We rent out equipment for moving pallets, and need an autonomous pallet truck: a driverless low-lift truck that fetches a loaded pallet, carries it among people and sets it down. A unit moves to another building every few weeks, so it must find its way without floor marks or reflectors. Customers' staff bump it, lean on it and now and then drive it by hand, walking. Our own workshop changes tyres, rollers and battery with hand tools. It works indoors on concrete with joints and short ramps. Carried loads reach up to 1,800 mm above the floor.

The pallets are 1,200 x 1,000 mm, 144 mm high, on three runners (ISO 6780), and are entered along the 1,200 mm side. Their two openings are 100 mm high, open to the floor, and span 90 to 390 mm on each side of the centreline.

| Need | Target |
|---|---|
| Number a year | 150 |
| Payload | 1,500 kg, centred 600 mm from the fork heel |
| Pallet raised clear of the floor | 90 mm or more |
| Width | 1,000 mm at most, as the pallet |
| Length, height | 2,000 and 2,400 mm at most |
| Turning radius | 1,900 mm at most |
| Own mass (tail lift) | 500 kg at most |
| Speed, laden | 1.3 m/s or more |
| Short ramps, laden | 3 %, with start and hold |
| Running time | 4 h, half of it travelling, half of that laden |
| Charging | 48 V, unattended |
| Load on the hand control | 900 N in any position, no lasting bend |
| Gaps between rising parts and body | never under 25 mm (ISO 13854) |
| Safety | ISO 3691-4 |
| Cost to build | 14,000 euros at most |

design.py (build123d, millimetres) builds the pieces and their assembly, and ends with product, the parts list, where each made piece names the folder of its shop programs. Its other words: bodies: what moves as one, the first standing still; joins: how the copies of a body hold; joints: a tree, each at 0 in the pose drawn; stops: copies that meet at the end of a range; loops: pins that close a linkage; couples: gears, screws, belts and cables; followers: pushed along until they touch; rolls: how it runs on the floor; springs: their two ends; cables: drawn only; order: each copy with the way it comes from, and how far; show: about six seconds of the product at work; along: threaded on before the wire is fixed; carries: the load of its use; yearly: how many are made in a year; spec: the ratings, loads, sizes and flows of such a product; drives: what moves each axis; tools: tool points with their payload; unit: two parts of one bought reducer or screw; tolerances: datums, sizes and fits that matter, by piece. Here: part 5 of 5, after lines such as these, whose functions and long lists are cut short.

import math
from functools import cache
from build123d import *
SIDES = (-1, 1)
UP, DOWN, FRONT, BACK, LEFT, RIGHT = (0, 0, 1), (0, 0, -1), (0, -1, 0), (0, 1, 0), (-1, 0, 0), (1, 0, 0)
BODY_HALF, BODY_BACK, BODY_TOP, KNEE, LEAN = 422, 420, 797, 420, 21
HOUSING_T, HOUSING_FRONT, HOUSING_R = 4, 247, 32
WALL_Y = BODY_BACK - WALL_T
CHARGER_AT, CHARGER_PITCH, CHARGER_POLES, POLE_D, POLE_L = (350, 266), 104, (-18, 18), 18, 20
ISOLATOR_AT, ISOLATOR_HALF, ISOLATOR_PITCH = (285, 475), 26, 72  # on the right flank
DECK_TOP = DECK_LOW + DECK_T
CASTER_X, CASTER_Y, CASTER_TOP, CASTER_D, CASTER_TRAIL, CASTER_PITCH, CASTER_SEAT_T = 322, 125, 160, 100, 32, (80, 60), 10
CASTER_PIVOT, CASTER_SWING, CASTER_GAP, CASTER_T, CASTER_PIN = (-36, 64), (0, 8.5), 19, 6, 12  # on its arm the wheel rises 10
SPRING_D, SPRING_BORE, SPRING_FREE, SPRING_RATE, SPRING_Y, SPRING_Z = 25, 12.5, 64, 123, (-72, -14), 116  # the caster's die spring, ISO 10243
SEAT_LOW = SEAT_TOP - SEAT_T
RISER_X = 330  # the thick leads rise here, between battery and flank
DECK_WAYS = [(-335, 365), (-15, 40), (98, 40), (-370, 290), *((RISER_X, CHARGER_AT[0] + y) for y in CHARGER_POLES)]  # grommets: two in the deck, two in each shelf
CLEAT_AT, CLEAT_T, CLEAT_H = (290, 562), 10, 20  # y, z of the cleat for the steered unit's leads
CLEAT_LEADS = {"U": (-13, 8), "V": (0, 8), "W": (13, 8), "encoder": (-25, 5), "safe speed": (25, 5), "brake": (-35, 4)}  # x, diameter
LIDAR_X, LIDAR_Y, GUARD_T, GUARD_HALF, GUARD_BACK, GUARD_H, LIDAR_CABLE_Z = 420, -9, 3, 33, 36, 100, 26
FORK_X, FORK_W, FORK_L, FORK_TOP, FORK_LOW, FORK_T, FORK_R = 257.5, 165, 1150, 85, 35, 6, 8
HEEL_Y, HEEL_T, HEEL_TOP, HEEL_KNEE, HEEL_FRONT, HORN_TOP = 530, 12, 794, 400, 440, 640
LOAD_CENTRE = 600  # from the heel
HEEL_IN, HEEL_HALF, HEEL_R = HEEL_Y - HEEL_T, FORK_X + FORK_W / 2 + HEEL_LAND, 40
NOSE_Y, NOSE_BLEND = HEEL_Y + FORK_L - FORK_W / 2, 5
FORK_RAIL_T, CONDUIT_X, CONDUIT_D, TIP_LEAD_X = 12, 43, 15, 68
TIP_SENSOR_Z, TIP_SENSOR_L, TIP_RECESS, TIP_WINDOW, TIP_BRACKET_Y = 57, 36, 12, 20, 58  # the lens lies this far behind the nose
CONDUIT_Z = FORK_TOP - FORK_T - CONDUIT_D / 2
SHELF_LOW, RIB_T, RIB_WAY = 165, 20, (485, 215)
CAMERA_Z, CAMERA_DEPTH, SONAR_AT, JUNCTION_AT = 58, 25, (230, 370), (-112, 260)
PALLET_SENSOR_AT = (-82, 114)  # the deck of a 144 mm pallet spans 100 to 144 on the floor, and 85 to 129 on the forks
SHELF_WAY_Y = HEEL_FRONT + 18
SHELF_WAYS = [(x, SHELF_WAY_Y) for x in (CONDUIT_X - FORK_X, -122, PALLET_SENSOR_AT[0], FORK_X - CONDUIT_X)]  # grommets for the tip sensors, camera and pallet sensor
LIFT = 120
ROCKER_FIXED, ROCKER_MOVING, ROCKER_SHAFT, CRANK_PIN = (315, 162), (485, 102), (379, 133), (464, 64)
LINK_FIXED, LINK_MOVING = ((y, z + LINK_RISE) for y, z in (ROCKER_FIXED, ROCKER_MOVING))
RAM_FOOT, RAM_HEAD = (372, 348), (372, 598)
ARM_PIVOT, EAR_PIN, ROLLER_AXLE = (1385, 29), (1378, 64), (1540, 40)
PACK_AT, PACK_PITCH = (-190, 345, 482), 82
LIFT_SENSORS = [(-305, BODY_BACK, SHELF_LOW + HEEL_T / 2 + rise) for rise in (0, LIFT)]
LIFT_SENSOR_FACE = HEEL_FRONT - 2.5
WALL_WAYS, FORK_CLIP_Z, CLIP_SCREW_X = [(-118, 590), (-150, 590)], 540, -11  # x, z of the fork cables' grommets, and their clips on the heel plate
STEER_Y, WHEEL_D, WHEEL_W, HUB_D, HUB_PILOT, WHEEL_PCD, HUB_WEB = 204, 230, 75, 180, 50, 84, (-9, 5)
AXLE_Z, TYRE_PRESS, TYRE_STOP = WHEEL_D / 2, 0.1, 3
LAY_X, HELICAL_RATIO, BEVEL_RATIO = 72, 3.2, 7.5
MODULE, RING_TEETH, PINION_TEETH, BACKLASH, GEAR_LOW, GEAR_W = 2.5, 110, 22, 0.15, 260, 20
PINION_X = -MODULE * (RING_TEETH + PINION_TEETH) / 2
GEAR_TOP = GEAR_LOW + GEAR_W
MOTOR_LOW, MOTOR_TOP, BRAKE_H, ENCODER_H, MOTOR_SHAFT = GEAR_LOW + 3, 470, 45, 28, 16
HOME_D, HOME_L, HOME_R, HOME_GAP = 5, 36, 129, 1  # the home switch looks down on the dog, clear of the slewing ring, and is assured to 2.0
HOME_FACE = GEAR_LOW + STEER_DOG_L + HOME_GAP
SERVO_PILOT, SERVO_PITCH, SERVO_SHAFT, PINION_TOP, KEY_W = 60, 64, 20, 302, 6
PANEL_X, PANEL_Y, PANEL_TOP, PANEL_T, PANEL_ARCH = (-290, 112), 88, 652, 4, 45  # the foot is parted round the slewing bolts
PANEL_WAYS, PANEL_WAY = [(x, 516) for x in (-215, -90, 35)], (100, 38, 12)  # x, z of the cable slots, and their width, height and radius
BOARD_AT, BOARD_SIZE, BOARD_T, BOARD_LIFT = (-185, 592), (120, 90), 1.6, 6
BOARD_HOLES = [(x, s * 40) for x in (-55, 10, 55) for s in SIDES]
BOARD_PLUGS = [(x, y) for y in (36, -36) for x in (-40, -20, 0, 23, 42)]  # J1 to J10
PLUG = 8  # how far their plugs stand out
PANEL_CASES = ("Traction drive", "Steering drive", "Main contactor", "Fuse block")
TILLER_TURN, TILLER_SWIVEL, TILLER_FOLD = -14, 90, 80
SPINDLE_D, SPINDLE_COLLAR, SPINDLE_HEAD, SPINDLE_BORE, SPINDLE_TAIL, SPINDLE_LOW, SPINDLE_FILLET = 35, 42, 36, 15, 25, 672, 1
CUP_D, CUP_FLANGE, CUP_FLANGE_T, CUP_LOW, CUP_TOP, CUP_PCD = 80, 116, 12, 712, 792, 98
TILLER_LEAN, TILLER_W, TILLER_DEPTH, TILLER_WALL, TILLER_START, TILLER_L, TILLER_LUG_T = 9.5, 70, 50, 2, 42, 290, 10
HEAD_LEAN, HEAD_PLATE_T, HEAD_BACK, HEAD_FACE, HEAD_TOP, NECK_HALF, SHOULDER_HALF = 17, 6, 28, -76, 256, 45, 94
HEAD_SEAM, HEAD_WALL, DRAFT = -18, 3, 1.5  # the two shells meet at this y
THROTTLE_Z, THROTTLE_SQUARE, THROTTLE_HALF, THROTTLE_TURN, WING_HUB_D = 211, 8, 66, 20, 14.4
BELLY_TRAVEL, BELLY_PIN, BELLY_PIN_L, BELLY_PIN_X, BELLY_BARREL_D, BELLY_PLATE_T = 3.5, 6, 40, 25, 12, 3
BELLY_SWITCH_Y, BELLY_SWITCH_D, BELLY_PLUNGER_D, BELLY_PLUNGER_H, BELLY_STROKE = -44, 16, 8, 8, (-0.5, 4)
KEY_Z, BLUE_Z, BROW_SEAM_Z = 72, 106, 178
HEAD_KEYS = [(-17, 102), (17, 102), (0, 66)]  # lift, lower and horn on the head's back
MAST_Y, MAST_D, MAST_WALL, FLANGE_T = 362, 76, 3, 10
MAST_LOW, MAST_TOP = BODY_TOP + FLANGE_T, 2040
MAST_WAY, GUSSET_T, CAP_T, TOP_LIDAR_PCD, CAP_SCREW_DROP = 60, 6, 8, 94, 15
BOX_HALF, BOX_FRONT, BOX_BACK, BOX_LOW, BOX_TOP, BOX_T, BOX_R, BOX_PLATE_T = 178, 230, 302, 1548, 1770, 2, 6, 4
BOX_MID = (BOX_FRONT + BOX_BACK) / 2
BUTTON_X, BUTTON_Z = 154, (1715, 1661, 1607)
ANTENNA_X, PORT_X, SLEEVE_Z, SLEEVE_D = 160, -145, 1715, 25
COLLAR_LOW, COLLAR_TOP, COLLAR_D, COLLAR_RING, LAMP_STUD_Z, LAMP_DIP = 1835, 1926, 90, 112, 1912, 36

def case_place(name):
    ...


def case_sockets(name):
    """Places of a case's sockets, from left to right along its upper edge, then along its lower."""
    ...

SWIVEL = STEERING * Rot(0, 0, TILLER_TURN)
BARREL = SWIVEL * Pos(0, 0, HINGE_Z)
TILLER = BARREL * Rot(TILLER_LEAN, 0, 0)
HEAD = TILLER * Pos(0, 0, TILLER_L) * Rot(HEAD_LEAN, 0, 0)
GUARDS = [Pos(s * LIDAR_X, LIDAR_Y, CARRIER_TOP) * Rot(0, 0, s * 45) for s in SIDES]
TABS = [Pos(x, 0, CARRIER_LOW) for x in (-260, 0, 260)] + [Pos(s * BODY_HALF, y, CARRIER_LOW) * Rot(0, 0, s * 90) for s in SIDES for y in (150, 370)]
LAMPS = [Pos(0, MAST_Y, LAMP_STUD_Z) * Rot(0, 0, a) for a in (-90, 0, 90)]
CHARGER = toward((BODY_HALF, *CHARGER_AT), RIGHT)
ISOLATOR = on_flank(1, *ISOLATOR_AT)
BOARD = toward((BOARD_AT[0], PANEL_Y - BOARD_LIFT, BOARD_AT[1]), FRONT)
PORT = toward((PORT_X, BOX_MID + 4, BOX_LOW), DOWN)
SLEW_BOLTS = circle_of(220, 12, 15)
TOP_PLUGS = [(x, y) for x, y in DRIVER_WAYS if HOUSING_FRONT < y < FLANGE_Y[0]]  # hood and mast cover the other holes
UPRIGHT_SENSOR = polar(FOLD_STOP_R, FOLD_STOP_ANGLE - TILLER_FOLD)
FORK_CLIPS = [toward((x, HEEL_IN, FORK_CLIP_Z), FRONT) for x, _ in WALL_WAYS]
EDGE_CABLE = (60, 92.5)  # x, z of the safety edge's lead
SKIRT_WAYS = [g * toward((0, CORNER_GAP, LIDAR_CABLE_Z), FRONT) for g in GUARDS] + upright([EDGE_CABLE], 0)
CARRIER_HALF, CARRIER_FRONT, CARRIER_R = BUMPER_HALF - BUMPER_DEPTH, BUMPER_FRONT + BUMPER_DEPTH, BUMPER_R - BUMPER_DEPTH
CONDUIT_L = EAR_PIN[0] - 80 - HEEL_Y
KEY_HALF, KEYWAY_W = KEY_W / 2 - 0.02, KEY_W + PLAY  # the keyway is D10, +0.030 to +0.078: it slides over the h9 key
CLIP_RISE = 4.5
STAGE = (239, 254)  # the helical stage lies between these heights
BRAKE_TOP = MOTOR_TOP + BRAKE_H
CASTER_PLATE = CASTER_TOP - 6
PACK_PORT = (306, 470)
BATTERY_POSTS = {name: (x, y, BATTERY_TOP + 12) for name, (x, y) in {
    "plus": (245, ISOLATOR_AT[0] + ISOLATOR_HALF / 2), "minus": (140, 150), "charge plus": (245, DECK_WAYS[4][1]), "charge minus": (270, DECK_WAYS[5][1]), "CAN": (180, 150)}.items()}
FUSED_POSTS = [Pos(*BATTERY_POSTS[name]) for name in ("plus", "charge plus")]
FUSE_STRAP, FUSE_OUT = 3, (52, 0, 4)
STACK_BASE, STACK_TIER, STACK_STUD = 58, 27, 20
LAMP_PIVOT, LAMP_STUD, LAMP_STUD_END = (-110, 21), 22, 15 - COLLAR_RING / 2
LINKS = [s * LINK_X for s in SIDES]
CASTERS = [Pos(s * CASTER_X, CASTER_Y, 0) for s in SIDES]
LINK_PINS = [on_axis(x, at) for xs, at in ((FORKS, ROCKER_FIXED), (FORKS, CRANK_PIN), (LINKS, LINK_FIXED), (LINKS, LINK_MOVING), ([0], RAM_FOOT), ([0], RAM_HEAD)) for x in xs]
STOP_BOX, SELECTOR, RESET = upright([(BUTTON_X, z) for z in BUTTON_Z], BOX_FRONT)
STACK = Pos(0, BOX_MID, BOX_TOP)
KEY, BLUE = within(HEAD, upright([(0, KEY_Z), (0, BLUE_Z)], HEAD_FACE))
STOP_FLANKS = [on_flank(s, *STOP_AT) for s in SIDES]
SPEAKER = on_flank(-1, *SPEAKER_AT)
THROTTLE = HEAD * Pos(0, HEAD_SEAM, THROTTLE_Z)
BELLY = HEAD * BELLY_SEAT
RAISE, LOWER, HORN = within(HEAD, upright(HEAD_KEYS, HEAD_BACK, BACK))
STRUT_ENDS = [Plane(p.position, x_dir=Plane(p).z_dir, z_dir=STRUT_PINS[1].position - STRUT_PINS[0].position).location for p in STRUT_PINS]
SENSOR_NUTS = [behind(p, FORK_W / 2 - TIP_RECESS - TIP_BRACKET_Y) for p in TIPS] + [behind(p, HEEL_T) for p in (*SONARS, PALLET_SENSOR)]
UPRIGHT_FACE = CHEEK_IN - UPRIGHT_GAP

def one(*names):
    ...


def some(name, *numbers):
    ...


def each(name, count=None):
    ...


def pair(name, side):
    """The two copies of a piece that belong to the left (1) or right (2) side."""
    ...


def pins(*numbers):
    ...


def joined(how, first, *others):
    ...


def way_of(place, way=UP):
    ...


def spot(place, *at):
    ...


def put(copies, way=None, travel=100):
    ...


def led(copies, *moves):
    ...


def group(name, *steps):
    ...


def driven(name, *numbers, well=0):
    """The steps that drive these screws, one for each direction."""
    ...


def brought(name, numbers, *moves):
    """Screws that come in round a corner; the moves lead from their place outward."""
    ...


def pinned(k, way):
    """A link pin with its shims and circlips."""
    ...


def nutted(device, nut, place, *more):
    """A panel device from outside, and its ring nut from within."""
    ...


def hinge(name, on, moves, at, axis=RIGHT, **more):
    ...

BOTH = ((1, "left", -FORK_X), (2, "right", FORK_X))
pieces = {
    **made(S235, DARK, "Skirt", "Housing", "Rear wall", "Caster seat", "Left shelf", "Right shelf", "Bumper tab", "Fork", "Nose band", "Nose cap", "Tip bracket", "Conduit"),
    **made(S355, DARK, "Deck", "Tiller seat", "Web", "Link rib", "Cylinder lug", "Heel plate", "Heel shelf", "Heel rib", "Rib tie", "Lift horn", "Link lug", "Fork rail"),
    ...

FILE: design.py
# The link pins, strut pins and shims float; each is listed with the piece that carries it
bodies = {
    "chassis": one("Deck"),
    "turntable": one("Slewing inner ring", "Ring gear", "Steering dog", "Reducer housing", "Traction stator", "Brake magnet", "Encoder case") + each("Ring bolt") + each("Motor bolt") + each("Brake bolt") + each("Encoder screw"),
    "drive wheel": one("Reducer output", "Wheel hub", "Drive tyre") + each("Wheel bolt"),
    "layshaft": one("Reducer layshaft"),
    "traction rotor": one("Traction rotor", "Reducer input", "Brake disc", "Encoder hub"),
    "pinion": one("Steering servo shaft", "Steering pinion", "Pinion washer", "Pinion screw"),
    "cylinder": one("Cylinder barrel"),
    "ram": one("Cylinder rod"),
    "rocker": one("Rocker shaft") + each("Rocker hub", 2) + each("Bell crank", 4) + each("Rocker bush", 4) + each("Rocker shim", 2) + each("Pivot shim", 4) + pins(1, 2, 3, 4),
    "fork frame": one("Heel plate", "Heel shelf", "Heel cover", "Heel apron", "Pallet sensor", "Pallet camera", "Sensor hub") + pins(7, 8, 10)
    + [c for n in ("Heel rib", "Link lug", "Fork rail", "Lead keeper", "Rocker pin shim", "Rocker circlip") for c in each(n, 4)]
    + [c for n in ("Rib tie", "Lift horn", "Fork", "Nose band", "Nose cap", "Tip bracket", "Conduit", "Rocker pin", "Arm pin", "Tip sensor", "Ultrasonic sensor", "Cable clip", "Clip screw") for c in each(n, 2)]
    + each("Sensor nut", len(SENSOR_NUTS)) + each("Hub screw") + each("Camera screw") + each("Arm set screw") + each("Heel cover screw") + each("Shelf grommet", len(SHELF_WAYS)),
    "tiller foot": one("Tiller foot", "Tiller spindle", "Spindle circlip", "Tiller sensor hub", "Hub set screw", "Hinge guard", "Hinge apron", "Strut pin", "Strut clip")
    + [c for n in ("Spindle bearing inner", "Hinge cheek", "Strut horn", "Hinge pin", "Hinge shim", "Hinge cap", "Cap washer", "Cap screw") for c in each(n, 2)] + each("Hinge screw"),
    "tiller": one("Tiller arm", "Fold stop", "Strut lug", "Upright sensor", "Upright sensor nut", "Head plate", "Head grommet", "Head tang", "Head front", "Head back", "Throttle sensor")
    + one("Belly switch", "Belly switch nut", "Belly guide", "Key switch", "Key", "Mode button", "Lift button", "Lower button", "Horn button") + some("Ring nut", 8, 9, 10, 11, 12)
    + one("Strut screw", "Arm plug") + [c for n in ("Tiller lug", "Hinge bush", "Hinge cover") for c in each(n, 2)]
    + [c for n in ("Cover screw", "Back screw", "Face screw", "Grip screw", "Throttle screw") for c in each(n)],
    "strut rod": one("Gas strut rod"),
    "strut tube": one("Gas strut tube"),
    "throttle": one("Throttle rotor", "Throttle shaft", "Left wing", "Right wing") + each("Wing screw"),
    "belly button": one("Belly button") + each("Belly insert", 2) + each("Belly pin", 2),
    "belly plunger": one("Belly plunger"),
}
joints = [
    # The controller's range; the dog meets its stops 5 degrees further out
    hinge("steering", "chassis", "turntable", (0, STEER_Y, GEAR_TOP), UP, range=[-90, 90]),
    hinge("traction", "turntable", "drive wheel", (0, STEER_Y, AXLE_Z)),
    hinge("layshaft", "turntable", "layshaft", (LAY_X, STEER_Y, STAGE[0]), UP),
    hinge("traction rotor", "turntable", "traction rotor", (0, STEER_Y, MOTOR_LOW), UP),
    hinge("pinion", "chassis", "pinion", (PINION_X, STEER_Y, GEAR_TOP), UP),
    hinge("cylinder pivot", "chassis", "cylinder", (0, *RAM_FOOT)),
    {"name": "lift", "type": "slide", "on": "cylinder", "moves": "ram", "at": [0, *RAM_HEAD], "axis": list(UP), "range": [0, LIFT]},
    hinge("rocker", "chassis", "rocker", (0, *ROCKER_FIXED)),
    hinge("heel pivot", "rocker", "fork frame", (0, *ROCKER_MOVING)),
    hinge("tiller swivel", "chassis", "tiller foot", (0, STEER_Y, CUP_TOP), UP, range=[-TILLER_SWIVEL - TILLER_TURN, TILLER_SWIVEL - TILLER_TURN], holds_by=one("Friction ring", "Tiller foot")),
    # Let go, the tiller is lifted by the gas spring (12 to 17 N m against 9.5 of weight), whose oil brings it to its upright stop in about a second
    hinge("tiller hinge", "tiller foot", "tiller", spot(TILLER, 0, 0, 0), way_of(TILLER, RIGHT), range=[0, TILLER_FOLD], holds_by="hand"),
    hinge("strut foot", "tiller foot", "strut rod", spot(STRUT_ENDS[0], 0, 0, 0), way_of(TILLER, RIGHT)),
    {"name": "strut", "type": "slide", "on": "strut rod", "moves": "strut tube", "at": spot(STRUT_ENDS[0], 0, 0, 78), "axis": way_of(STRUT_ENDS[0], DOWN)},
    hinge("throttle", "tiller", "throttle", spot(THROTTLE, 0, 0, 0), way_of(HEAD, RIGHT), range=[-THROTTLE_TURN, THROTTLE_TURN], holds_by=one("Throttle sensor", "Throttle rotor")),
    {"name": "belly button", "type": "slide", "on": "tiller", "moves": "belly button", "at": spot(BELLY, BELLY_PIN_X, 0, -BELLY_PIN_L / 2), "axis": way_of(BELLY, DOWN), "range": [0, BELLY_TRAVEL], "holds_by": one("Belly switch", "Belly plunger")},
    {"name": "belly plunger", "type": "slide", "on": "tiller", "moves": "belly plunger", "at": spot(BELLY, 0, 0, 0), "axis": way_of(BELLY, DOWN), "range": list(BELLY_STROKE)},
]
loops = [
    {"between": ["ram", "fork frame"], "at": [0, *RAM_HEAD], "axis": list(RIGHT)},
    {"between": ["strut tube", "tiller"], "at": spot(STRUT_ENDS[1], 0, 0, 0), "axis": way_of(TILLER, RIGHT)},
]
springs = [{"copy": "Gas strut rod-1", "from": ["tiller foot", spot(STRUT_ENDS[0], 0, 0, 0)], "to": ["tiller", spot(STRUT_ENDS[1], 0, 0, 0)]}]
# Screws in metal threads are set with medium thread locker, which is no join here
joins = [
    *joined("weld", "Deck-1", "Rear wall-1", *each("Web", 2), *each("Link rib", 4), *each("Cylinder lug", 2)),  # MIG fillets throughout
    *(j for k, shelf in enumerate(one("Left shelf", "Right shelf"), 1) for j in joined("weld", shelf, "Deck-1", f"Web-{k}", "Rear wall-1")),
    *joined("weld", "Rear wall-1", "Skirt-1", "Housing-1", "Tiller seat-1", *each("Link rib", 4)),
    *joined("weld", "Skirt-1", "Housing-1", *each("Caster seat", 2), *each("Bumper tab", len(TABS))),
    *joined("weld", "Housing-1", "Tiller seat-1"),
    *joined("weld", "Bumper carrier-1", "Bumper rail-1"),
    *joined("glue", "Safety edge-1", "Bumper rail-1"),
    *joined("glue", "Hood-1", *each("Hood hook", 2)),
    *([grommet, "Rear wall-1", "snap"] for grommet in each("Grommet", len(WALL_WAYS))),
    *([grommet, "Panel-1", "snap"] for grommet in each("Panel grommet", len(PANEL_WAYS))),
    *joined("clamp", "Edge trim-1", "Panel-1"),
    *([plug, "Housing-1", "snap"] for plug in each("Top plug", len(TOP_PLUGS))),
    *(j for grommet in each("Skirt grommet", 3) for j in joined("snap", grommet, "Skirt-1")),
    *([grommet, plate, "snap"] for grommet, plate in zip(each("Deck grommet", len(DECK_WAYS)), one("Left shelf", "Deck", "Deck", "Left shelf", "Right shelf", "Right shelf"))),
    *([grommet, plate, "snap"] for grommet, plate in zip(each("Shelf grommet", len(SHELF_WAYS)), ("Rib tie-1", "Heel shelf-1", "Heel shelf-1", "Rib tie-2"))),
    *joined("snap", "Head grommet-1", "Head plate-1"),
    *joined("snap", "Sleeve liner-1", "Cable sleeve-1"),
    *joined("press", "Deck-1", *each("Steering stop", 2)),
    *joined("press", "Ring gear-1", "Steering dog-1"),
    *joined("press", "Wheel hub-1", "Drive tyre-1"),
    *joined("press", "Panel-1", *each("Standoff", len(BOARD_HOLES))),  # they are clinched: the sheet flows into a groove
    *joined("weld", "Heel plate-1", "Heel shelf-1", *each("Heel rib", 4), *each("Rib tie", 2), *each("Lift horn", 2), *each("Link lug", 4), *each("Fork", 2)),
    *joined("weld", "Heel cover-1", "Heel apron-1"),
    *joined("weld", "Heel shelf-1", *some("Heel rib", 2, 3), *each("Lift horn", 2)),
    *joined("weld", "Rocker shaft-1", *some("Bell crank", 2, 3)),
    *(j for k in range(1, len(LINK_PINS) + 1) for j in joined("snap", f"Link pin-{k}", *pair("Circlip", k))),
    *joined("press", "Bearing cup-1", *each("Spindle bearing outer", 2)),
    *joined("snap", "Tiller spindle-1", "Spindle circlip-1"),
    *joined("weld", "Tiller foot-1", "Tiller spindle-1", "Hinge guard-1", *each("Hinge cheek", 2), *each("Strut horn", 2)),
    *joined("press", "Belly button-1", *each("Belly insert", 2)),
    *joined("snap", "Strut pin-1", "Strut clip-1"),
    *joined("press", "Tiller seat-1", "Swivel stop-1"),
    *joined("weld", "Tiller arm-1", "Head plate-1", "Strut lug-1", *each("Tiller lug", 2)),
    *joined("weld", "Head plate-1", "Head tang-1"),
    *joined("glue", "Display-1", "Display glass-1"),
    *joined("glue", "Green tier-1", "Stack light-1", "Amber tier-1"),
    *joined("weld", "Mast-1", "Mast flange-1", "Screen bracket-1", "Cable sleeve-1", *each("Mast gusset", 2)),
    *joined("weld", "Mast flange-1", *each("Mast gusset", 2)),
    *joined("weld", "Screen back-1", "Screen bracket-1", "Cable sleeve-1"),
    *joined("weld", "Screen shell-1", "Screen front-1", "Screen frame-1"),
]
fork_steps, linkage_steps, crank_steps, coupling_steps = [], [], [], []
for k, side, x in BOTH:
    out, rod, arm = (math.copysign(1, x), 0, 0), f"{side} rod", f"{side} roller arm"
    bodies |= {
        f"{side} link": [f"Upper link-{k}", *some("Link bush", 4 + k, 6 + k)],
        rod: [f"{n}-{k}" for n in ("Push rod", "Rod head", "Rod eye", "Rod stud", "Rod locknut", "Eye locknut")] + pair("Rod bush", k) + some("Link bush", 2 + k),
        arm: [f"{n}-{k}" for n in ("Arm hub", "Ear pin", "Roller axle")] + [c for n in ("Roller arm", "Arm bush", "Roller bearing inner", "Roller shim", "Ear shim", "Ear circlip", "Axle set screw") for c in pair(n, k)],
        f"{side} roller": [f"Load roller-{k}", *pair("Roller bearing outer", k)],
        f"{side} caster": [f"Caster fork-{k}", f"Caster spring-{k}"],
        f"{side} caster arm": [f"Caster arm-{k}"],
        f"{side} caster wheel": [f"Caster wheel-{k}"],
    }
    joints += [
        hinge(f"{side} link", "chassis", f"{side} link", (LINKS[k - 1], *LINK_FIXED)),
        hinge(rod, "rocker", rod, (x, *CRANK_PIN)),
        hinge(arm, "fork frame", arm, (x, *ARM_PIVOT)),
        hinge(f"{side} roller", arm, f"{side} roller", (x, *ROLLER_AXLE)),
        hinge(f"{side} caster", "chassis", f"{side} caster", spot(CASTERS[k - 1], 0, 0, CASTER_PLATE), UP),
        # The spring holds the arm on its stop, level with a new drive tyre. It gives way at 560 N, and 72 more for each mm; the rest stays on the drive wheel
        hinge(f"{side} caster arm", f"{side} caster", f"{side} caster arm", spot(CASTERS[k - 1], 0, *CASTER_PIVOT), range=list(CASTER_SWING)),
        hinge(f"{side} caster wheel", f"{side} caster arm", f"{side} caster wheel", spot(CASTERS[k - 1], 0, CASTER_TRAIL, CASTER_D / 2)),
    ]
    springs += [{"copy": f"Caster spring-{k}", "from": [f"{side} caster", spot(CASTERS[k - 1], 0, SPRING_Y[0], SPRING_Z)], "to": [f"{side} caster arm", spot(CASTERS[k - 1], 0, SPRING_Y[1], SPRING_Z)]}]
    loops += [
        {"between": [f"{side} link", "fork frame"], "at": [LINKS[k - 1], *LINK_MOVING], "axis": list(RIGHT)},
        {"between": [rod, arm], "at": [x, *EAR_PIN], "axis": list(RIGHT)},
    ]
    joins += [
        *joined("weld", f"Web-{k}", f"Caster seat-{k}"),
        *joined("press", f"Web-{k}", f"Link bush-{k}"),
        *joined("press", f"Rod eye-{k}", f"Link bush-{2 + k}"),
        *joined("press", f"Upper link-{k}", *some("Link bush", 4 + k, 6 + k)),
        *joined("weld", f"Fork-{k}", f"Nose band-{k}", f"Nose cap-{k}", f"Conduit-{k}", *pair("Fork rail", k)),
        *joined("weld", f"Fork rail-{k + 1}", *pair("Lead keeper", k)),
        *joined("weld", f"Nose cap-{k}", f"Nose band-{k}", f"Tip bracket-{k}"),
        *joined("weld", f"Rib tie-{k}", *pair("Heel rib", k)),
        *joined("weld", f"Rocker hub-{k}", *pair("Bell crank", k)),
        *joined("press", f"Rocker hub-{k}", *pair("Rocker bush", k)),
        *joined("snap", f"Rocker pin-{k}", *pair("Rocker circlip", k)),
        *joined("weld", "Heel plate-1", *pair("Fork rail", k)),
        *joined("weld", f"Push rod-{k}", f"Rod head-{k}"),
        *joined("press", f"Rod head-{k}", *pair("Rod bush", k)),
        *joined("weld", f"Arm hub-{k}", *pair("Roller arm", k)),
        *joined("press", f"Arm hub-{k}", *pair("Arm bush", k)),
        *joined("snap", f"Ear pin-{k}", *pair("Ear circlip", k)),
        *joined("press", f"Load roller-{k}", *pair("Roller bearing outer", k)),
        *joined("press", f"Tiller lug-{k}", f"Hinge bush-{k}"),
        *joined("weld", f"Strut horn-{k}", "Hinge guard-1", "Hinge apron-1"),
    ]
    ends = lambda name, travel: [put(c, (s, 0, 0), travel) for c, s in zip(pair(name, k), SIDES)]
    fork_steps += [
        group(f"{side} nose cap", put(f"Nose cap-{k}"), put(f"Tip bracket-{k}", DOWN)),
        group(f"{side} fork", put(f"Fork-{k}"), put(f"Conduit-{k}", DOWN), put(pair("Fork rail", k), DOWN), put(pair("Lead keeper", k), DOWN), put(f"Nose band-{k}", BACK), put(f"@{side} nose cap", UP)),
        put(f"@{side} fork", BACK),
    ]
    linkage_steps += [
        group(f"{side} roller", put(f"Load roller-{k}"), *(put([a, b], (s, 0, 0), 20) for a, b, s in zip(pair("Roller bearing inner", k), pair("Roller bearing outer", k), SIDES)), *ends("Roller shim", 10)),
        group(f"{side} stud", put(f"Rod stud-{k}"), put(f"Rod locknut-{k}", BACK, 45), put(f"Eye locknut-{k}", FRONT, 45)),
        group(rod, put(f"Push rod-{k}"), put(f"Rod head-{k}", BACK), *ends("Rod bush", 25), put(f"@{side} stud", FRONT, 40), put(f"Rod eye-{k}", FRONT, 40), put(f"Link bush-{2 + k}", out, 30)),
        group(arm, put(f"Arm hub-{k}"), *ends("Roller arm", 40), *ends("Arm bush", 30), put(f"@{side} roller", BACK), put(f"Roller axle-{k}", out, 120), *driven("Axle set screw", 2 * k - 1, 2 * k),
              put(f"@{rod}", UP, 60), put(f"Ear pin-{k}", out, 120), *ends("Ear shim", 6), *ends("Ear circlip", 6)),
        put(f"@{arm}", DOWN), put(f"Arm pin-{k}", out, 190), *driven("Arm set screw", 2 * k - 1, 2 * k),
    ]
    crank_steps += [group(f"{side} cranks", put(f"Rocker hub-{k}"), *ends("Bell crank", 60)), put(f"@{side} cranks", out, 20)]
    coupling_steps += [put(f"Rocker pin-{k}", out, 190), *ends("Rocker pin shim", 8), *ends("Rocker circlip", 8), *pinned(2 + k, out)]

ALONG, FACE, ACROSS = way_of(TILLER), way_of(HEAD, FRONT), [way_of(TILLER, (s, 0, 0)) for s in SIDES]
order = [
    # The deck comes machined. It stays bolted to a thick jig plate by its twelve bearing holes until the welds are cold, which keeps the seat flat;
    # the pivot bores are then reamed while the frame is open at both sides
    group("drive frame", put("Deck-1"), put(each("Cylinder lug", 2), UP), put(each("Web", 2), DOWN), put(one("Left shelf", "Right shelf"), UP), put(each("Caster seat", 2), DOWN),
          put("Rear wall-1", BACK), put(each("Link rib", 4), UP, 300)),
    # The sheet shell is then stitch welded to the rims of rear wall and caster seats, away from the machined places
    put("@drive frame"), put("Skirt-1", FRONT, 450), put("Housing-1", UP, 600), put("Tiller seat-1", FRONT, 280),
    put(some("Bumper tab", 1, 2, 3), FRONT), put(some("Bumper tab", 4, 5), LEFT), put(some("Bumper tab", 6, 7), RIGHT),
    put("Link bush-1", RIGHT, 30), put("Link bush-2", LEFT, 30), put(each("Steering stop", 2), UP, 35), put("Swivel stop-1", UP, 20),
    put("Rating plate-1", LEFT), put(each("Rivet", 4), LEFT, 10), put(each("Grommet", len(WALL_WAYS)), BACK, 12), put("Earth strap-1", BACK), *driven("Strap screw"),
    *(put(f"Skirt grommet-{k}", way_of(at), 10) for k, at in enumerate(SKIRT_WAYS, 1)),
    put(each("Deck grommet", len(DECK_WAYS)), UP, 20),
    put("Speaker-1", way_of(SPEAKER)), *driven("Speaker screw"), put("Charging block-1", RIGHT), *driven("Charger screw"), put("Battery isolator-1", way_of(ISOLATOR), 50), *driven("Isolator screw"),
    *(step for k in (1, 2) for step in (put(f"Stop collar-{k}", way_of(STOP_FLANKS[k - 1])), *nutted(f"Stop button-{k}", k, STOP_FLANKS[k - 1]))),
    # Tiller
    group("bearing cup", put("Bearing cup-1"), *(put([f"Spindle bearing inner-{k}", f"Spindle bearing outer-{k}"], way, 20) for k, way in ((1, DOWN), (2, UP)))),
    put("@bearing cup", DOWN, 60), *driven("Cup screw"),
    group("tiller foot", put("Tiller foot-1"), put("Tiller spindle-1", DOWN, 30), put(each("Strut horn", 2), UP), put("Hinge apron-1", ACROSS[0], 60), put("Hinge guard-1", way_of(SWIVEL, BACK)),
          put(each("Hinge cheek", 2), UP)),
    put("Friction ring-1", UP, 10), put("@tiller foot", UP, 130), put("Spindle circlip-1", DOWN, 45), put(one("Tiller sensor", "Tiller sensor hub"), DOWN, 45), *driven("Sensor screw"), *driven("Hub set screw"),
    # On the bench the gas spring is held by its rod and slid up the arm, until its eye lies on the lug behind the side hole
    group("tiller arm", put("Tiller arm-1"), put(each("Tiller lug", 2), way_of(TILLER, DOWN), 40), put("Head plate-1", way_of(HEAD)), put("Head tang-1", way_of(HEAD)),
          put("Strut lug-1", way_of(TILLER, BACK), 30), put("Head grommet-1", way_of(HEAD), 16), *(put(f"Hinge bush-{k}", ACROSS[k - 1], 12) for k in (1, 2)),
          put(one("Gas strut rod", "Gas strut tube"), way_of(TILLER, DOWN), 220), put("Strut screw-1", ACROSS[1], 45), put("Arm plug-1", ACROSS[1], 10)),
    # The gas spring's foot is pinned from the open front, with the arm leaning back and the spring run out; the arm is then pulled forward for its stop
    put("@tiller arm", ALONG, 250), put(each("Hinge shim", 2), way_of(SWIVEL, FRONT), 60), *(put(f"Hinge pin-{k}", ACROSS[k - 1], 30) for k in (1, 2)), *driven("Hinge screw"),
    led("Strut pin-1", Vector(ACROSS[0]) * 21, (0, 0, 15), Vector(way_of(SWIVEL, FRONT)) * 50), led("Strut clip-1", (0, 0, 20), Vector(way_of(SWIVEL, FRONT)) * 50), put("Fold stop-1", ACROSS[0], 105),
    put("Upright sensor-1", ACROSS[0], 45), led("Upright sensor nut-1", Vector(ACROSS[1]) * 16, Vector(way_of(SWIVEL, FRONT)) * 90),
    *(step for k in (1, 2) for step in (put(f"Hinge cap-{k}", ACROSS[k - 1], 20), put(f"Cap washer-{k}", ACROSS[k - 1], 20))), *driven("Cap screw"),
    put("Hinge cover-1", way_of(TILLER, FRONT), 60), put("Hinge cover-2", way_of(TILLER, BACK), 60), *driven("Cover screw"),
    group("throttle", put(one("Throttle sensor", "Throttle rotor")), put("Throttle shaft-1", ACROSS[0], 90)), put("@throttle", FACE, 60), *driven("Throttle screw"),
    group("head back", put("Head back-1"), *nutted("Lift button-1", 10, RAISE), *nutted("Lower button-1", 11, LOWER), *nutted("Horn button-1", 12, HORN)),
    put("@head back", way_of(HEAD, BACK), 60), *driven("Back screw", well=40),
    group("belly cap", put("Belly button-1"), put(each("Belly insert", 2), way_of(BELLY, DOWN), 15)),
    group("belly button", put("Belly guide-1"), put(one("Belly switch", "Belly plunger"), way_of(BELLY), 25), put("@belly cap", way_of(BELLY), 45), put(each("Belly pin", 2), way_of(BELLY, DOWN), 55)),
    group("head front", put("Head front-1"), *nutted("Key switch-1", 8, KEY, "Key-1"), *nutted("Mode button-1", 9, BLUE),
          put("@belly button", way_of(BELLY), 50), led("Belly switch nut-1", Vector(way_of(BELLY, DOWN)) * 17, Vector(FACE) * -45)),
    led("@head front", Vector(FACE) * 90), *driven("Face screw", well=55), *driven("Grip screw", well=12),
    put("Left wing-1", ACROSS[0], 40), put("Right wing-1", ACROSS[1], 40), *driven("Wing screw"),
    # Hydraulics and upper links
    put(one("Cylinder barrel", "Cylinder rod"), FRONT, 110), *pinned(9, LEFT),
    *(step for k, way in ((1, RIGHT), (2, LEFT)) for step in (
        group(f"link {k}", put(f"Upper link-{k}"), put(some("Link bush", 4 + k, 6 + k), way, 30)), put(f"@link {k}", BACK, 150), put(pair("Pivot shim", 2 + k), FRONT, 60), *pinned(4 + k, way))),
    put("Power pack-1", FRONT, 450), *driven("Pack bolt"), put(each("Lift switch", 2), BACK, 50), put("Home switch-1", UP, 30),
    put(each("Switch nut", 2), BACK, 20), led("Home switch nut-1", (0, 0, 26), (0, -400, 0)),
    # Fork frame with its linkage
    group("rocker", put("Rocker shaft-1"), *crank_steps, put(some("Rocker bush", 1, 3), LEFT, 35), put(some("Rocker bush", 2, 4), RIGHT, 35)),
    put("@rocker", DOWN, 170), put(each("Pivot shim", 4), DOWN, 140), *pinned(1, RIGHT), *pinned(2, LEFT),
    group("fork frame", put("Heel plate-1"), put("Heel shelf-1", FRONT), put(each("Heel rib", 4), FRONT, 120), put(each("Rib tie", 2), FRONT), put(each("Lift horn", 2), FRONT, 120), put(each("Link lug", 4), FRONT), *fork_steps,
          brought("Tip sensor", (1, 2), (0, -20, 0), (0, 0, -60)), put(each("Ultrasonic sensor", 2) + one("Pallet sensor"), BACK, 55),
          brought("Sensor nut", (1, 2), (0, -32, 0), (0, 0, -60)), put(some("Sensor nut", 3, 4, 5), FRONT, 45), put("Sensor hub-1", FRONT), *driven("Hub screw"),
          put(each("Shelf grommet", len(SHELF_WAYS)), UP, 18), put(each("Cable clip", 2), FRONT), *driven("Clip screw"),
          put("Pallet camera-1", FRONT), *driven("Camera screw"), *linkage_steps),
    # The rods' eyes pass under the rocker's hubs; once all is pinned, the studs level the forks
    led("@fork frame", (0, 0, -5), (0, 250, 0)), put(each("Rocker shim", 2), DOWN, 100), *coupling_steps, *pinned(7, LEFT), *pinned(8, RIGHT), *pinned(10, RIGHT),
    group("heel cover", put("Heel cover-1"), put("Heel apron-1", FRONT)), put("@heel cover", UP, HEEL_TOP), *driven("Heel cover screw"),
    # Drive and steering unit, casters
    group("drive wheel", put("Wheel hub-1"), put("Drive tyre-1", LEFT, 80)),
    group("drive unit", put(one("Reducer housing", "Reducer input", "Reducer layshaft", "Reducer output")), put("@drive wheel", LEFT, 150), *driven("Wheel bolt"),
          put("Ring gear-1", UP, 20), put("Steering dog-1", UP, 30), put(one("Slewing inner ring", "Slewing outer ring"), UP, 20), *driven("Ring bolt"),
          put(one("Traction stator", "Traction rotor"), UP, 80), *driven("Motor bolt"),
          put(one("Brake magnet", "Brake disc"), UP, 80), *driven("Brake bolt"), put(one("Encoder case", "Encoder hub"), UP, 30), *driven("Encoder screw")),
    # The unit stands on its wheel in a jig, and a hoist lowers the chassis onto it
    put("@drive unit", DOWN, 520),
    *(brought("Slewing bolt", [k for k, (x, _) in enumerate(SLEW_BOLTS, 1) if s * x > 0], (0, 0, BODY_TOP - DECK_TOP + 35), (s * 500, 0, 0)) for s in SIDES), put(each("Top plug", len(TOP_PLUGS)), UP, 10),
    put(one("Steering servo", "Steering servo shaft"), UP, 70), brought("Servo bolt", range(1, 5), (0, 0, 240), (0, -400, 0)), put("Steering pinion-1", DOWN, 50), put("Pinion washer-1", DOWN, 20), *driven("Pinion screw"),
    put("Gear guard-1", DOWN, 310), *driven("Gear guard screw"), put("Cable cleat-1", UP, 40), put("Cable cleat-2", UP, 40), *driven("Cleat screw"),
    *(put([f"Caster {n}-{k}" for n in ("mount", "fork", "arm", "spring", "wheel")], DOWN, 130) for k in (1, 2)), *driven("Caster bolt"),
    # Electrics
    put(one("Safety controller", "Ethernet switch"), FRONT), put("Converter-1", UP, 50), *driven("Wall case screw"),
    group("panel", put("Panel-1"), put(each("Standoff", len(BOARD_HOLES)), BACK, 12), put(one(*PANEL_CASES), FRONT), put("Navigation controller-1", BACK), *driven("Case screw"),
          put("IO board-1", FRONT), *driven("Board screw"), put(each("Panel grommet", len(PANEL_WAYS)), FRONT, 10), put("Edge trim-1", UP, 15)),
    put("@panel", FRONT), *driven("Panel bolt", well=PANEL_TOP - DECK_TOP),
    group("battery", put("Battery-1"), put(each("Fuse holder", 2), UP), *driven("Terminal bolt")), put("@battery", FRONT, 420), *driven("Battery bolt"),
    # Mast
    group("screen box", put("Screen shell-1"), put("Screen front-1", FRONT), put("Screen frame-1", BACK),
          *nutted("Stack light-1", 6, STACK, "Green tier-1", "Amber tier-1"), *nutted("Service socket-1", 7, PORT), put(each("Antenna", 2), UP, 15), brought("Antenna nut", (1, 2), (0, 0, -45), (0, 100, 0)),
          *nutted("Stop button-3", 3, STOP_BOX), *nutted("Selector-1", 4, SELECTOR), *nutted("Reset button-1", 5, RESET), put(one("Display", "Display glass"), FRONT, 40), *driven("Display screw")),
    group("top lidar", put("Mast cap-1"), put("Navigation lidar-1", UP), *driven("Top lidar screw")),
    group("mast", put("Mast flange-1"), put("Mast-1", UP), put("Mast gusset-1", LEFT), put("Mast gusset-2", RIGHT), put("Screen bracket-1", FRONT), put("Cable sleeve-1", FRONT), put("Screen back-1", FRONT), put("Sleeve liner-1", FRONT, 35),
          put("Lamp collar-1", UP, 220), *driven("Collar set screw"),
          *(step for k, at in enumerate(LAMPS, 1) for step in (
              group(f"lamp {k}", put([f"Line lamp-{k}", f"Lamp lens-{k}"]), put(f"Lamp nut-{k}", way_of(at, BACK), 25)), put(f"@lamp {k}", way_of(at, FRONT), 25))),
          put("@top lidar", UP, 40), *driven("Mast cap screw"), put("Wi-Fi client-1", FRONT), *driven("Client screw"), put("@screen box", FRONT, 90), *driven("Box screw")),
    put("@mast", UP), brought("Mast bolt", (1, 2), (0, 0, 95), (-300, 0, 0)), brought("Mast bolt", (3, 4), (0, 0, 95), (300, 0, 0)),
    # Bumper, lidars and hood
    group("bumper", put("Bumper carrier-1"), put("Bumper rail-1", DOWN), put("Safety edge-1", DOWN, 40)), put("@bumper", FRONT, 450), *driven("Bumper screw"),
    *(step for k in (1, 2) for step in (
        group(f"lidar {k}", put(f"Lidar guard-{k}"), put(f"Corner lidar-{k}", way_of(GUARDS[k - 1], RIGHT), 70), *driven("Lidar screw", 2 * k - 1, 2 * k)), put(f"@lidar {k}", UP))),
    put(each("Guard spacer", 4), UP, 20), *driven("Guard bolt"),
    put(some("Hood washer", 1, 2), UP, 10), group("hood", put("Hood-1"), put(each("Hood hook", 2), BACK)), led("@hood", (0, 0, 16), (0, -300, 0)), put(some("Hood washer", 3, 4), UP, 10), put(each("Hood spacer", 2), UP, 12), *driven("Hood screw"),
]


def socket(name, k):
    return (case_place(name) * case_sockets(name)[k - 1] * Pos(0, 0, PLUG)).position


def plug(k):
    """Jk of the IO board, and where its lead leaves the plug."""
    return [(BOARD * Pos(*BOARD_PLUGS[k - 1], BOARD_T + rise)).position for rise in (0, 10)]


def along(frame, *points):
    return [(frame * Pos(*p)).position for p in points]


def cable(d, colour, *way):
    """A cable by its corners, each bent to three diameters. "z510 x" runs up or down to z = 510 and then across to the
    next point's x. After the name of a body the cable is fast to that body; the stretch before it hangs free."""
    runs = [] if isinstance(way[0], str) else [("chassis", [])]
    for item, ahead in zip(way, (*way[1:], None)):
        if not isinstance(item, str):
            runs[-1][1].append(Vector(item))
        elif item in bodies:
            runs.append((item, []))
        else:
            for move in item.split()[:-1]:
                k, p = "xyz".index(move[0]), list(runs[-1][1][-1])
                p[k] = float(move[1:] or tuple(ahead)[k])
                runs[-1][1].append(Vector(p))
    through = []
    for body, points in runs:
        ways = [(b - a).normalized() for a, b in zip(points, points[1:])]
        for p, a, b in zip(points, ways[:1] + ways, ways + ways[-1:]):
            reach = 3 * d * math.tan(math.radians(a.get_angle(b)) / 2)
            for q, heading in ((p - a * reach, a), (p + b * reach, b)):
                if not through or (q - Vector(through[-1][1])).length > 1:
                    through.append([body, [round(v, 2) for v in q], [round(v, 4) for v in heading]])
    return {"d": d, "finish": f"{colour} rubber", "through": through}


def jog(high, low):
    """From one socket down to another that is a little to its side."""
    return [high, high - Vector(0, 0, 14), low + Vector(0, 0, 14), low]


def bridge(start, end, z):
    """From one socket to another, straight across at this height."""
    return [start, (start.X, start.Y, z), (end.X, end.Y, z), end]


def to_lidar(k):
    """From a corner lidar through its guard and the skirt, and up past the caster seat."""
    return along(GUARDS[k], (0, GUARD_BACK - GUARD_T, LIDAR_CABLE_Z), (0, 73, LIDAR_CABLE_Z), (0, 73, 70))


def to_flank(place, start):
    """From a device on a flank into the body."""
    a, b = along(place, (0, 0, start), (0, 0, min(start, -HOUSING_T) - 16))
    return [a, b, b - Vector(math.copysign(8, b.X), 0, 0)]


def to_tip(side):
    """Along a fork: through the conduit, past the roller arm on top of the inner rail, and round the nose."""
    fork, x, past = Pos(side * FORK_X, 0, 0), -side * CONDUIT_X, -side * TIP_LEAD_X
    mouth, high, end = HEEL_Y + CONDUIT_L + 15, CONDUIT_Z + 2, HEEL_Y + FORK_L - TIP_RECESS - TIP_SENSOR_L
    return along(fork, (x, HEEL_IN + 8, CONDUIT_Z), (x, mouth, CONDUIT_Z), (past, mouth + 30, high), (past, NOSE_Y + 8, high),
                 (x, end - 15, TIP_SENSOR_Z), (0, end - 15, TIP_SENSOR_Z), (0, end, TIP_SENSOR_Z))


def over_motor(lead, x, y, low):
    """A lead of the steered unit: up from its terminal, then in a free arch to the cleat behind the motor."""
    down = [(CLEAT_LEADS[lead][0], CLEAT_AT[0], CLEAT_AT[1] + s * CLEAT_H / 2) for s in (1, -1)]
    return ["turntable", (x, STEER_Y + y, low), (x, STEER_Y + y, max(low, BRAKE_TOP) + 10), "chassis", *down]


def from_lift_switch(k):
    """Outside the web, and up through the left shelf."""
    (x, _, z), (way_x, way_y) = LIFT_SENSORS[k], DECK_WAYS[0]
    return [(x, LIFT_SENSOR_FACE - 45, z), "y x z", (way_x + 4 * SIDES[k], way_y, DECK_TOP + 5)]


def deck_way(k):
    return *DECK_WAYS[k], DECK_TOP + 5


def from_isolator(side):
    """Up along the flank from its back (1) or front (-1) terminal."""
    return along(ISOLATOR, *((side * ISOLATOR_HALF / 2, rise, -30) for rise in (ISOLATOR_HALF, 120)))


def from_charger(k):
    return [*along(CHARGER, (CHARGER_POLES[k], 0, -POLE_L)), "x z", deck_way(4 + k)]


def to_forks(k, hub):
    """Through the rear wall, over a free arch, and down the heel plate to a socket of the hub."""
    (x, z), end = WALL_WAYS[k], socket("Sensor hub", hub)
    return [(x, WALL_Y, z), "y z", (x, BODY_BACK + 20, z + 18), "fork frame", *along(FORK_CLIPS[k], (0, 8, CLIP_RISE), (0, -160, CLIP_RISE)), end + Vector(0, 0, 50), end]


def up_tiller(x):
    """Through the spindle, behind the cover's sweep, across the hinge on its axis, and past the gas spring into the head."""
    aside = x - 7
    return [*along(SWIVEL, (x, 0, SPINDLE_LOW - 2), (x, 0, SPINDLE_LOW + 5)),
            "tiller foot", *along(BARREL, (x, 1, -85), (x, 1, -56), (aside + 2, 28, -35), (aside, 14, -17)),
            "tiller", *along(TILLER, (aside, -5, 42), (aside, -5, 215), (x, -1, 270), (x, -1, TILLER_L)), *along(HEAD, (x, -1, 16), (x, -7, 48))]


def from_head_key(k, aside, end):
    """From a button on the head's back, up behind the tang to the throttle unit."""
    x, z = HEAD_KEYS[k][0] + aside, HEAD_KEYS[k][1]
    return ["tiller", *along(HEAD, (x, HEAD_BACK - 26, z), (x, -8, z), (x, -8, 140), (end, -8, 175), (end, -8, THROTTLE_LOW))]


def up_mast(x, y):
    return x, MAST_Y + y, SEAT_LOW


def lamp_stud(k, rise):
    return along(LAMPS[k], (0, LAMP_STUD_END, rise))[0]


PUMP_X, PUMP_Y, PUMP_Z = PACK_AT
ENCODER_TOP = BRAKE_TOP + ENCODER_H
SERVO_PLUGS, DISPLAY_BACK, BUTTON_BACK, THROTTLE_LOW = STEER_Y - 44, BOX_FRONT + 32, BOX_FRONT + 34, THROTTLE_Z - 15
# Supply rails
#   48 V, 125 A: battery (50 Ah) - fuse on its post - isolator - main contactor - traction drive (100 A).
#     Fuse block: pump (40 A) and steering drive (30 A) after the contactor, converter (10 A) and key (5 A) before it; its bar takes their minus leads.
#   48 V, 100 A: charging block - second post fuse - the battery's charge posts, which it keeps dead until a charger answers.
#   48 V, 5 A: the key's own pair, from the fuse block to its contact and back. From there the key line starts the converter by its remote
#     input and precharges both drives by their key inputs; the main contactor closes only when both report their capacitors full.
#   24 V, 8.3 A of the converter's 12.5: J1 and the 10 A fuse of the IO board, where each outlet has a fast fuse of its own. It feeds
#     safety controller (J5, 2 A), computer (J2, 2 A) and Ethernet switch (J3, 3 A), and switches the line lamps (J4, 2 A), brake (J6, 2 A),
#     lowering valve (J7, 2 A), pump contactor (J8, 1 A), main contactor (J9, 1 A) and speaker (J10, 1 A).
#   5 V: from each drive, and from the safety controller, to its own channel of each encoder.
# Traction motor and its encoder: traction drive. Steering servo, its encoder and the home switch: steering drive.
# Belly switch, upright sensor, and mode, lift, lower and horn buttons: the throttle's inputs. By hand the truck drives only while the upright
# sensor sees steel, so it brakes at both ends of the tiller's swing and with a broken lead.
# Three stop buttons, safety edge, corner lidars, the forks' tip and ultrasonic sensors, second channels of both encoders, lift switches,
# throttle and tiller sensor: safety controller. It chooses the lidars' fields by speed and angle, allows 0.3 m/s forks first, and works pump,
# valve and horn without the computer. To stop, it takes the torque off both drives and drops the IO board's two relays, which open both
# contactors and let the brake close; it reads back relays, main contactor and the drivers of brake and valve.
# Display, Wi-Fi client, navigation lidar and the forks' sensor hub: Ethernet switch. Stack light: the display's outputs.
# Single cores are marked with their section; the other leads carry their own return. Cable ties are not drawn
cables = [
    cable(10, "red", *from_isolator(1), "z x", *along(FUSED_POSTS[0], FUSE_OUT)),  # battery plus to isolator, 25 mm2

    cable(10, "red", *from_isolator(-1), "z648 x", (RISER_X - 40, ISOLATOR_AT[0] - ISOLATOR_HALF / 2, 648), "x y105 z510 y z", socket("Main contactor", 4)),  # isolator to contactor, 25 mm2
    cable(10, "red", socket("Main contactor", 1), "z520 x z", socket("Traction drive", 6)),  # contactor to traction drive, 25 mm2
    cable(10, "black", BATTERY_POSTS["minus"], "z650 y x z", socket("Traction drive", 4)),  # battery minus, 25 mm2
    cable(10, "red", *from_charger(0), "z x", *along(FUSED_POSTS[1], FUSE_OUT)),  # charge plus, 25 mm2
    cable(10, "black", *from_charger(1), "z648 x z", BATTERY_POSTS["charge minus"]),  # charge minus, 25 mm2
    cable(8, "orange", *over_motor("U", -13, -62, MOTOR_TOP - 5), "z435 x-90 y115 x z515 y z", socket("Traction drive", 3)),  # motor phase U, 16 mm2
    cable(8, "orange", *over_motor("V", 0, -62, MOTOR_TOP - 5), "z425 x-90 y115 x z515 y z", socket("Traction drive", 2)),  # motor phase V, 16 mm2
    cable(8, "orange", *over_motor("W", 13, -62, MOTOR_TOP - 5), "z415 x-90 y115 x z515 y z", socket("Traction drive", 1)),  # motor phase W, 16 mm2
    cable(8, "black", *bridge(socket("Traction drive", 5), socket("Fuse block", 6), 535)),  # minus bar, 16 mm2
    cable(8, "red", *jog(socket("Fuse block", 9), socket("Main contactor", 2))),  # plus bar after the contactor, 16 mm2
    cable(8, "red", *jog(socket("Fuse block", 10), socket("Main contactor", 3))),  # plus bar before the contactor, 16 mm2
    cable(7, "red", socket("Fuse block", 3), "z705 x y z", (PUMP_X + 10, PUMP_Y - 70, PUMP_Z + 160)),  # pump plus, 10 mm2
    cable(7, "black", socket("Fuse block", 2), "z695 x y z", (PUMP_X, PUMP_Y - 20, PUMP_Z + 190)),  # pump minus, 10 mm2
    cable(10, "grey", *jog(socket("Fuse block", 7), socket("Steering drive", 3))),  # steering drive's supply
    cable(8, "orange", socket("Steering drive", 1), "z515 y110 z x y", (PINION_X, SERVO_PLUGS, 460)),  # steering servo
    cable(5, "green", socket("Steering drive", 2), "z510 y100 z x y", (PINION_X + 7, SERVO_PLUGS, 480)),  # its encoder
    cable(5, "yellow", (PINION_X - 7, SERVO_PLUGS, 480), "y145 z660 x y z", socket("Safety controller", 10)),  # its second encoder
    cable(5, "purple", *bridge(socket("Traction drive", 10), socket("Steering drive", 4), 345)),  # its CAN, torque-off and key line
    cable(3, "grey", socket("Steering drive", 5), "z350 y35 x-90 z510 y280 x-30 z355 y x z", (0, STEER_Y + HOME_R, HOME_FACE + HOME_L)),  # home switch
    cable(5, "green", *over_motor("encoder", -8, -14, ENCODER_TOP), "z535 y320 z505 y285 x-95 y z340 x z", socket("Traction drive", 7)),  # traction encoder
    cable(5, "yellow", *over_motor("safe speed", 8, -14, ENCODER_TOP), "z535 y325 z650 x y z", socket("Safety controller", 9)),  # its second channel
    cable(4, "grey", *over_motor("brake", -28, -32, BRAKE_TOP), "z540 y315 z515 y280 x y55 z y", *plug(6)[::-1]),  # brake
    cable(6, "grey", socket("Fuse block", 1), "z665 y100 x-215 y25 z x y", socket("Converter", 3)),  # converter's supply
    cable(4, "brown", socket("Fuse block", 4), "z665 y100 z375 x-275 y255 x z y", socket("Converter", 1)),  # key line to the converter's remote input
    cable(4, "brown", socket("Fuse block", 8), "z555 y25 z350 y75 x y z", socket("Traction drive", 9)),  # key line to the drives' precharge
    cable(6, "grey", socket("Converter", 2), "y285 x z665 y50 z y", *plug(1)[::-1]),  # 24 V
    cable(5, "purple", socket("Traction drive", 8), "z345 y75 x105 z640 x y z", socket("Safety controller", 13)),  # drives' CAN and torque-off
    cable(7, "grey", *plug(5), "y35 z670 x105 y125 z595 y z640 x z", socket("Safety controller", 15)),  # 24 V, commands and read-back
    cable(4, "grey", *plug(2), "y50 x-180 z525 y x z", socket("Navigation controller", 1)),  # computer's supply
    cable(4, "grey", *plug(3), "y55 z680 x y z", socket("Ethernet switch", 4)),  # switch's supply
    cable(4, "grey", *plug(7), "y55 x-240 z525 y x z", (PUMP_X - 90, PUMP_Y - 20, PUMP_Z + 18)),  # lowering valve
    cable(4, "grey", *plug(8), "y50 x-230 z525 y x z", (PUMP_X, PUMP_Y - 70, PUMP_Z + 90)),  # pump contactor
    cable(5, "grey", *plug(9), "y25 z355 y75 x y z", socket("Main contactor", 5)),  # main contactor's coil and mirror contact
    cable(4, "grey", *to_flank(SPEAKER, 0), "x-305 y35 x z y", *plug(10)[::-1]),  # speaker
    cable(6, "green", socket("Navigation controller", 3), "z670 x-265 y x z", socket("Ethernet switch", 5)),  # Ethernet
    cable(5, "purple", socket("Navigation controller", 4), "z772 x225 y x z", socket("Safety controller", 4)),  # CAN
    cable(5, "purple", socket("Navigation controller", 2), "z525 x-100 z640 y180 x y z", BATTERY_POSTS["CAN"]),  # battery's CAN
    cable(5, "yellow", *to_flank(STOP_FLANKS[0], -32.5), "x-225 z772 x-5 y335 x y z", socket("Safety controller", 5)),  # left stop
    cable(5, "yellow", *to_flank(STOP_FLANKS[1], -32.5), "x z770 y z", socket("Safety controller", 8)),  # right stop
    cable(5, "yellow", *to_lidar(0), "z290 y z", (to_lidar(0)[-1].X, *deck_way(3)[1:]), "z340 y405 x-110 z770 x y z", socket("Safety controller", 3)),  # left lidar
    cable(5, "yellow", *to_lidar(1), "z240 y85 x y z", deck_way(2), "z640 x y z", socket("Safety controller", 16)),  # right lidar
    cable(4, "yellow", (EDGE_CABLE[0], CARRIER_FRONT, EDGE_CABLE[1]), "y x z", deck_way(1), "z360 y80 x100 z660 x y z", socket("Safety controller", 14)),  # safety edge
    cable(4, "grey", *from_lift_switch(1), "z352 y406 x-124 y380 z655 y330 x y z", socket("Safety controller", 11)),  # upper lift switch
    cable(4, "grey", *from_lift_switch(0), "z360 y406 x-130 y380 z665 y330 x y z", socket("Safety controller", 12)),  # lower lift switch
    cable(4, "purple", (CUP_D / 2, STEER_Y, CUP_LOW - 12), "x70 z770 x y z", socket("Safety controller", 7)),  # tiller sensor
    cable(6, "black", socket("Safety controller", 6), "z772 y325 x z650 y z", *up_tiller(-2.5), *along(HEAD, (-2.5, -7, 112), (-2.5, -28, 146), (-2.5, -28, THROTTLE_LOW))),  # tiller
    cable(4, "black", socket("Fuse block", 5), "z665 y z640 x z", *up_tiller(3), *along(HEAD, (3, -7, KEY_Z), (3, HEAD_FACE + 34, KEY_Z))),  # key switch, 48 V out and back
    cable(3, "grey", "tiller", *along(TILLER, (25 - UPRIGHT_FACE, *UPRIGHT_SENSOR), (1.2, *UPRIGHT_SENSOR), (0.5, -0.5, 12), (0.5, -0.5, 36), (-10, 14, 60), (-10, 14, 215), (0, 5, 270), (0, 5, TILLER_L)),
          *along(HEAD, (0, 5, 16), (9, -7, 48), (9, -7, 112), (4, -28, 146), (4, -28, THROTTLE_LOW))),  # upright sensor
    cable(3, "grey", "tiller", *along(BELLY, (0, 0, -18)), *along(HEAD, (0, BELLY_SWITCH_Y, THROTTLE_Z), (0, HEAD_SEAM - 15, THROTTLE_Z))),  # belly switch
    cable(3, "grey", "tiller", *along(HEAD, (6, HEAD_FACE + 26, BLUE_Z), (6, -28, BLUE_Z), (12, -28, 132), (12, -28, THROTTLE_LOW))),  # mode button
    cable(3, "grey", *from_head_key(0, 0, -8)),  # lift button
    cable(3, "grey", *from_head_key(1, 0, 8)),  # lower button
    cable(3, "grey", *from_head_key(2, -8, 0)),  # horn button
    cable(6, "green", socket("Ethernet switch", 2), "z772 y340 x-55 z725 y z765 x z", up_mast(0, 18), (0, MAST_Y + 18, MAST_TOP + CAP_T)),  # navigation lidar
    cable(6, "green", socket("Ethernet switch", 3), "z772 x-45 z725 y z765 x z", up_mast(-4, -10), (-4, MAST_Y - 10, SLEEVE_Z), (-4, DISPLAY_BACK, SLEEVE_Z)),  # display
    cable(5, "yellow", socket("Safety controller", 1), "z772 x45 y400 z735 y z765 x z", up_mast(5, -10), "z y283 x y", (BUTTON_X, BUTTON_BACK, BUTTON_Z[0])),  # stop, selector and reset on the screen box
    cable(3, "grey", (BUTTON_X, BOX_FRONT + 22, BUTTON_Z[0] - 11), (BUTTON_X, BOX_FRONT + 22, BUTTON_Z[1] + 11)),  # selector
    cable(3, "grey", (BUTTON_X, BOX_FRONT + 22, BUTTON_Z[1] - 11), (BUTTON_X, BOX_FRONT + 22, BUTTON_Z[2] + 11)),  # reset
    cable(4, "grey", *plug(4), "y55 z680 y z770 x z", up_mast(-18, 0), "z x", lamp_stud(0, -3)),  # left line lamp
    cable(4, "grey", lamp_stud(0, 3), lamp_stud(2, 3)),  # on to the right one
    cable(4, "grey", lamp_stud(2, -3), (0, MAST_Y, LAMP_STUD_Z - 3), lamp_stud(1, 3)),  # on to the front one
    cable(4, "grey", (-30, DISPLAY_BACK, SLEEVE_Z + 10), "y x z", (0, BOX_MID + 8, BOX_TOP - STACK_STUD)),  # stack light
    cable(3, "black", socket("Wi-Fi client", 1), "z1745 x y z", (-ANTENNA_X, BOX_MID, BOX_TOP - 9)),  # left antenna
    cable(3, "black", socket("Wi-Fi client", 2), "z1740 x y z", (ANTENNA_X, BOX_MID, BOX_TOP - 9)),  # right antenna
    cable(5, "green", socket("Ethernet switch", 1), "z772 y325 x-65 z715 y z765 x z", up_mast(0, 0), (0, MAST_Y, SLEEVE_Z - 5), "y284 z1590 x z", socket("Wi-Fi client", 3)),  # Wi-Fi client, 24 V and data
    cable(3, "black", (PORT_X, BOX_MID + 9, BOX_LOW + 24), "z x y", (-120, DISPLAY_BACK, 1595)),  # service socket
    cable(6, "green", socket("Ethernet switch", 6), "z630 x z y", *to_forks(0, 3)),  # forks
    cable(6, "yellow", socket("Safety controller", 2), "z772 y315 z680 x y385 z y", *to_forks(1, 1)),  # stop signals of the forks' sensors
    cable(4, "grey", "fork frame", socket("Sensor hub", 2), "z320 y455 x z y", (-SONAR_AT[0], HEEL_Y - 50, SONAR_AT[1])),  # left ultrasonic sensor
    cable(4, "grey", "fork frame", socket("Sensor hub", 4), "z325 y480 x150 y455 x z y", (SONAR_AT[0], HEEL_Y - 50, SONAR_AT[1])),  # right ultrasonic sensor
    cable(4, "grey", "fork frame", socket("Sensor hub", 5), f"z315 y470 x-54 y494 x140 y{SHELF_WAY_Y} x z y", *to_tip(1)),  # right tip sensor
    cable(4, "grey", "fork frame", socket("Sensor hub", 6), f"z{RIB_WAY[1]} y478 x-240 y{SHELF_WAY_Y - 4} x z y", *to_tip(-1)),  # left tip sensor
    cable(4, "grey", "fork frame", socket("Sensor hub", 9), f"z205 y{SHELF_WAY_Y} z y", (PALLET_SENSOR_AT[0], HEEL_Y - 28, PALLET_SENSOR_AT[1])),  # pallet sensor
    cable(5, "green", "fork frame", socket("Sensor hub", 7), f"z205 y{SHELF_WAY_Y} z y x", (-55, HEEL_IN - 13, CAMERA_Z)),  # pallet camera
    cable(10, "black", (PUMP_X + 65, *PACK_PORT), "x z", (0, PACK_PORT[0], RAM_FOOT[1] + 74), "cylinder", (0, RAM_FOOT[0] - 36, RAM_FOOT[1] + 44), (0, RAM_FOOT[0] - 34, RAM_FOOT[1] + 44)),  # thermoplastic hydraulic hose DN5, 28 MPa, G1/4 ends
]
product = {
    "name": "Autonomous pallet truck",
    "yearly": 150,
    "pieces": pieces,
    "bodies": bodies,
    "joins": joins,
    "joints": joints,
    "loops": loops,
    "stops": [
        *({"joint": "lift", "at": at, "between": one("Cylinder rod", "Cylinder barrel")} for at in (0, LIFT)),
        *({"joint": "tiller swivel", "at": s * TILLER_SWIVEL - TILLER_TURN, "between": one("Swivel stop", "Tiller foot")} for s in SIDES),
        *({"joint": "tiller hinge", "at": at, "between": one("Fold stop", "Hinge cheek")} for at in (0, TILLER_FOLD)),
        {"joint": "belly button", "at": 0, "between": one("Belly pin", "Belly guide")},
        {"joint": "belly button", "at": BELLY_TRAVEL, "between": one("Belly button", "Belly guide")},
    ],
    "couples": [
        {"follows": "pinion", "drive": "steering", "ratio": -RING_TEETH / PINION_TEETH, "between": one("Steering pinion", "Ring gear")},
        {"follows": "layshaft", "drive": "traction", "ratio": BEVEL_RATIO, "between": one("Reducer layshaft", "Reducer output"), "unit": True},
        {"follows": "traction rotor", "drive": "layshaft", "ratio": -HELICAL_RATIO, "between": one("Reducer input", "Reducer layshaft"), "unit": True},
    ],
    "springs": springs,
    "followers": [{"joint": "belly plunger", "between": one("Belly plunger", "Belly button"), "toward": -1}],
    "drives": [
        # 4.8 N m x 24 x 0.92; 3000 rpm gives 1.5 m/s
        {"joint": "traction", "by": one("Traction stator", "Traction rotor"), "rated": 105, "peak": 260, "speed": 750, "brake": True},
        # 1.27 N m x 40 x 5 x 0.8
        {"joint": "steering", "by": one("Steering servo", "Steering servo shaft"), "rated": 200, "peak": 300, "speed": 90},
        # 40 mm bore at 15 MPa, and at the relief valve's 16. Its brake is the power pack's check valve, and it sinks by weight
        {"joint": "lift", "by": one("Cylinder barrel", "Cylinder rod"), "rated": 18800, "peak": 20000, "speed": 30, "brake": True},
    ],
    # The rated load's centre lies midway between the two forks
    "tools": [{"on": "Fork-1", "at": [0, HEEL_Y + LOAD_CENTRE, FORK_TOP], "payload_kg": 1500}],
    "carries": [{"on": each("Fork", 2), "newtons": 14700}],
    "rolls": {"along": list(FRONT), "driven_by": "traction",
              "wheels": [["traction", "Drive tyre-1"], *([f"{side} {joint}", f"{piece}-{k}"] for k, side, _ in BOTH for joint, piece in (("roller", "Load roller"), ("caster wheel", "Caster wheel")))]},
    # The gearmotor comes with a key of 6 h9 (DIN 6885), which is gauged on arrival
    "tolerances": {"Steering servo shaft": {"features": [{"at": [SERVO_SHAFT / 2 + 1, s * KEY_HALF, GEAR_TOP], "place": 0.03} for s in SIDES]}},
    "cables": cables,
    "order": order,
    "show": [
        {"light": True, "seconds": 0.3},
        {"move": {"traction": -300}, "seconds": 1},
        {"move": {"lift": LIFT}, "seconds": 1.3},
        {"move": {"traction": 0}, "seconds": 1},
        {"move": {"steering": 70, "tiller swivel": 50, "tiller hinge": 50}, "seconds": 1},
        {"move": {"steering": 0, "tiller swivel": 0, "tiller hinge": 0}, "seconds": 0.8},
        {"move": {"lift": 0}, "seconds": 1},
    ],
    "spec": {"grams": 400000, "volts": 48, "run_hours": 4},
}
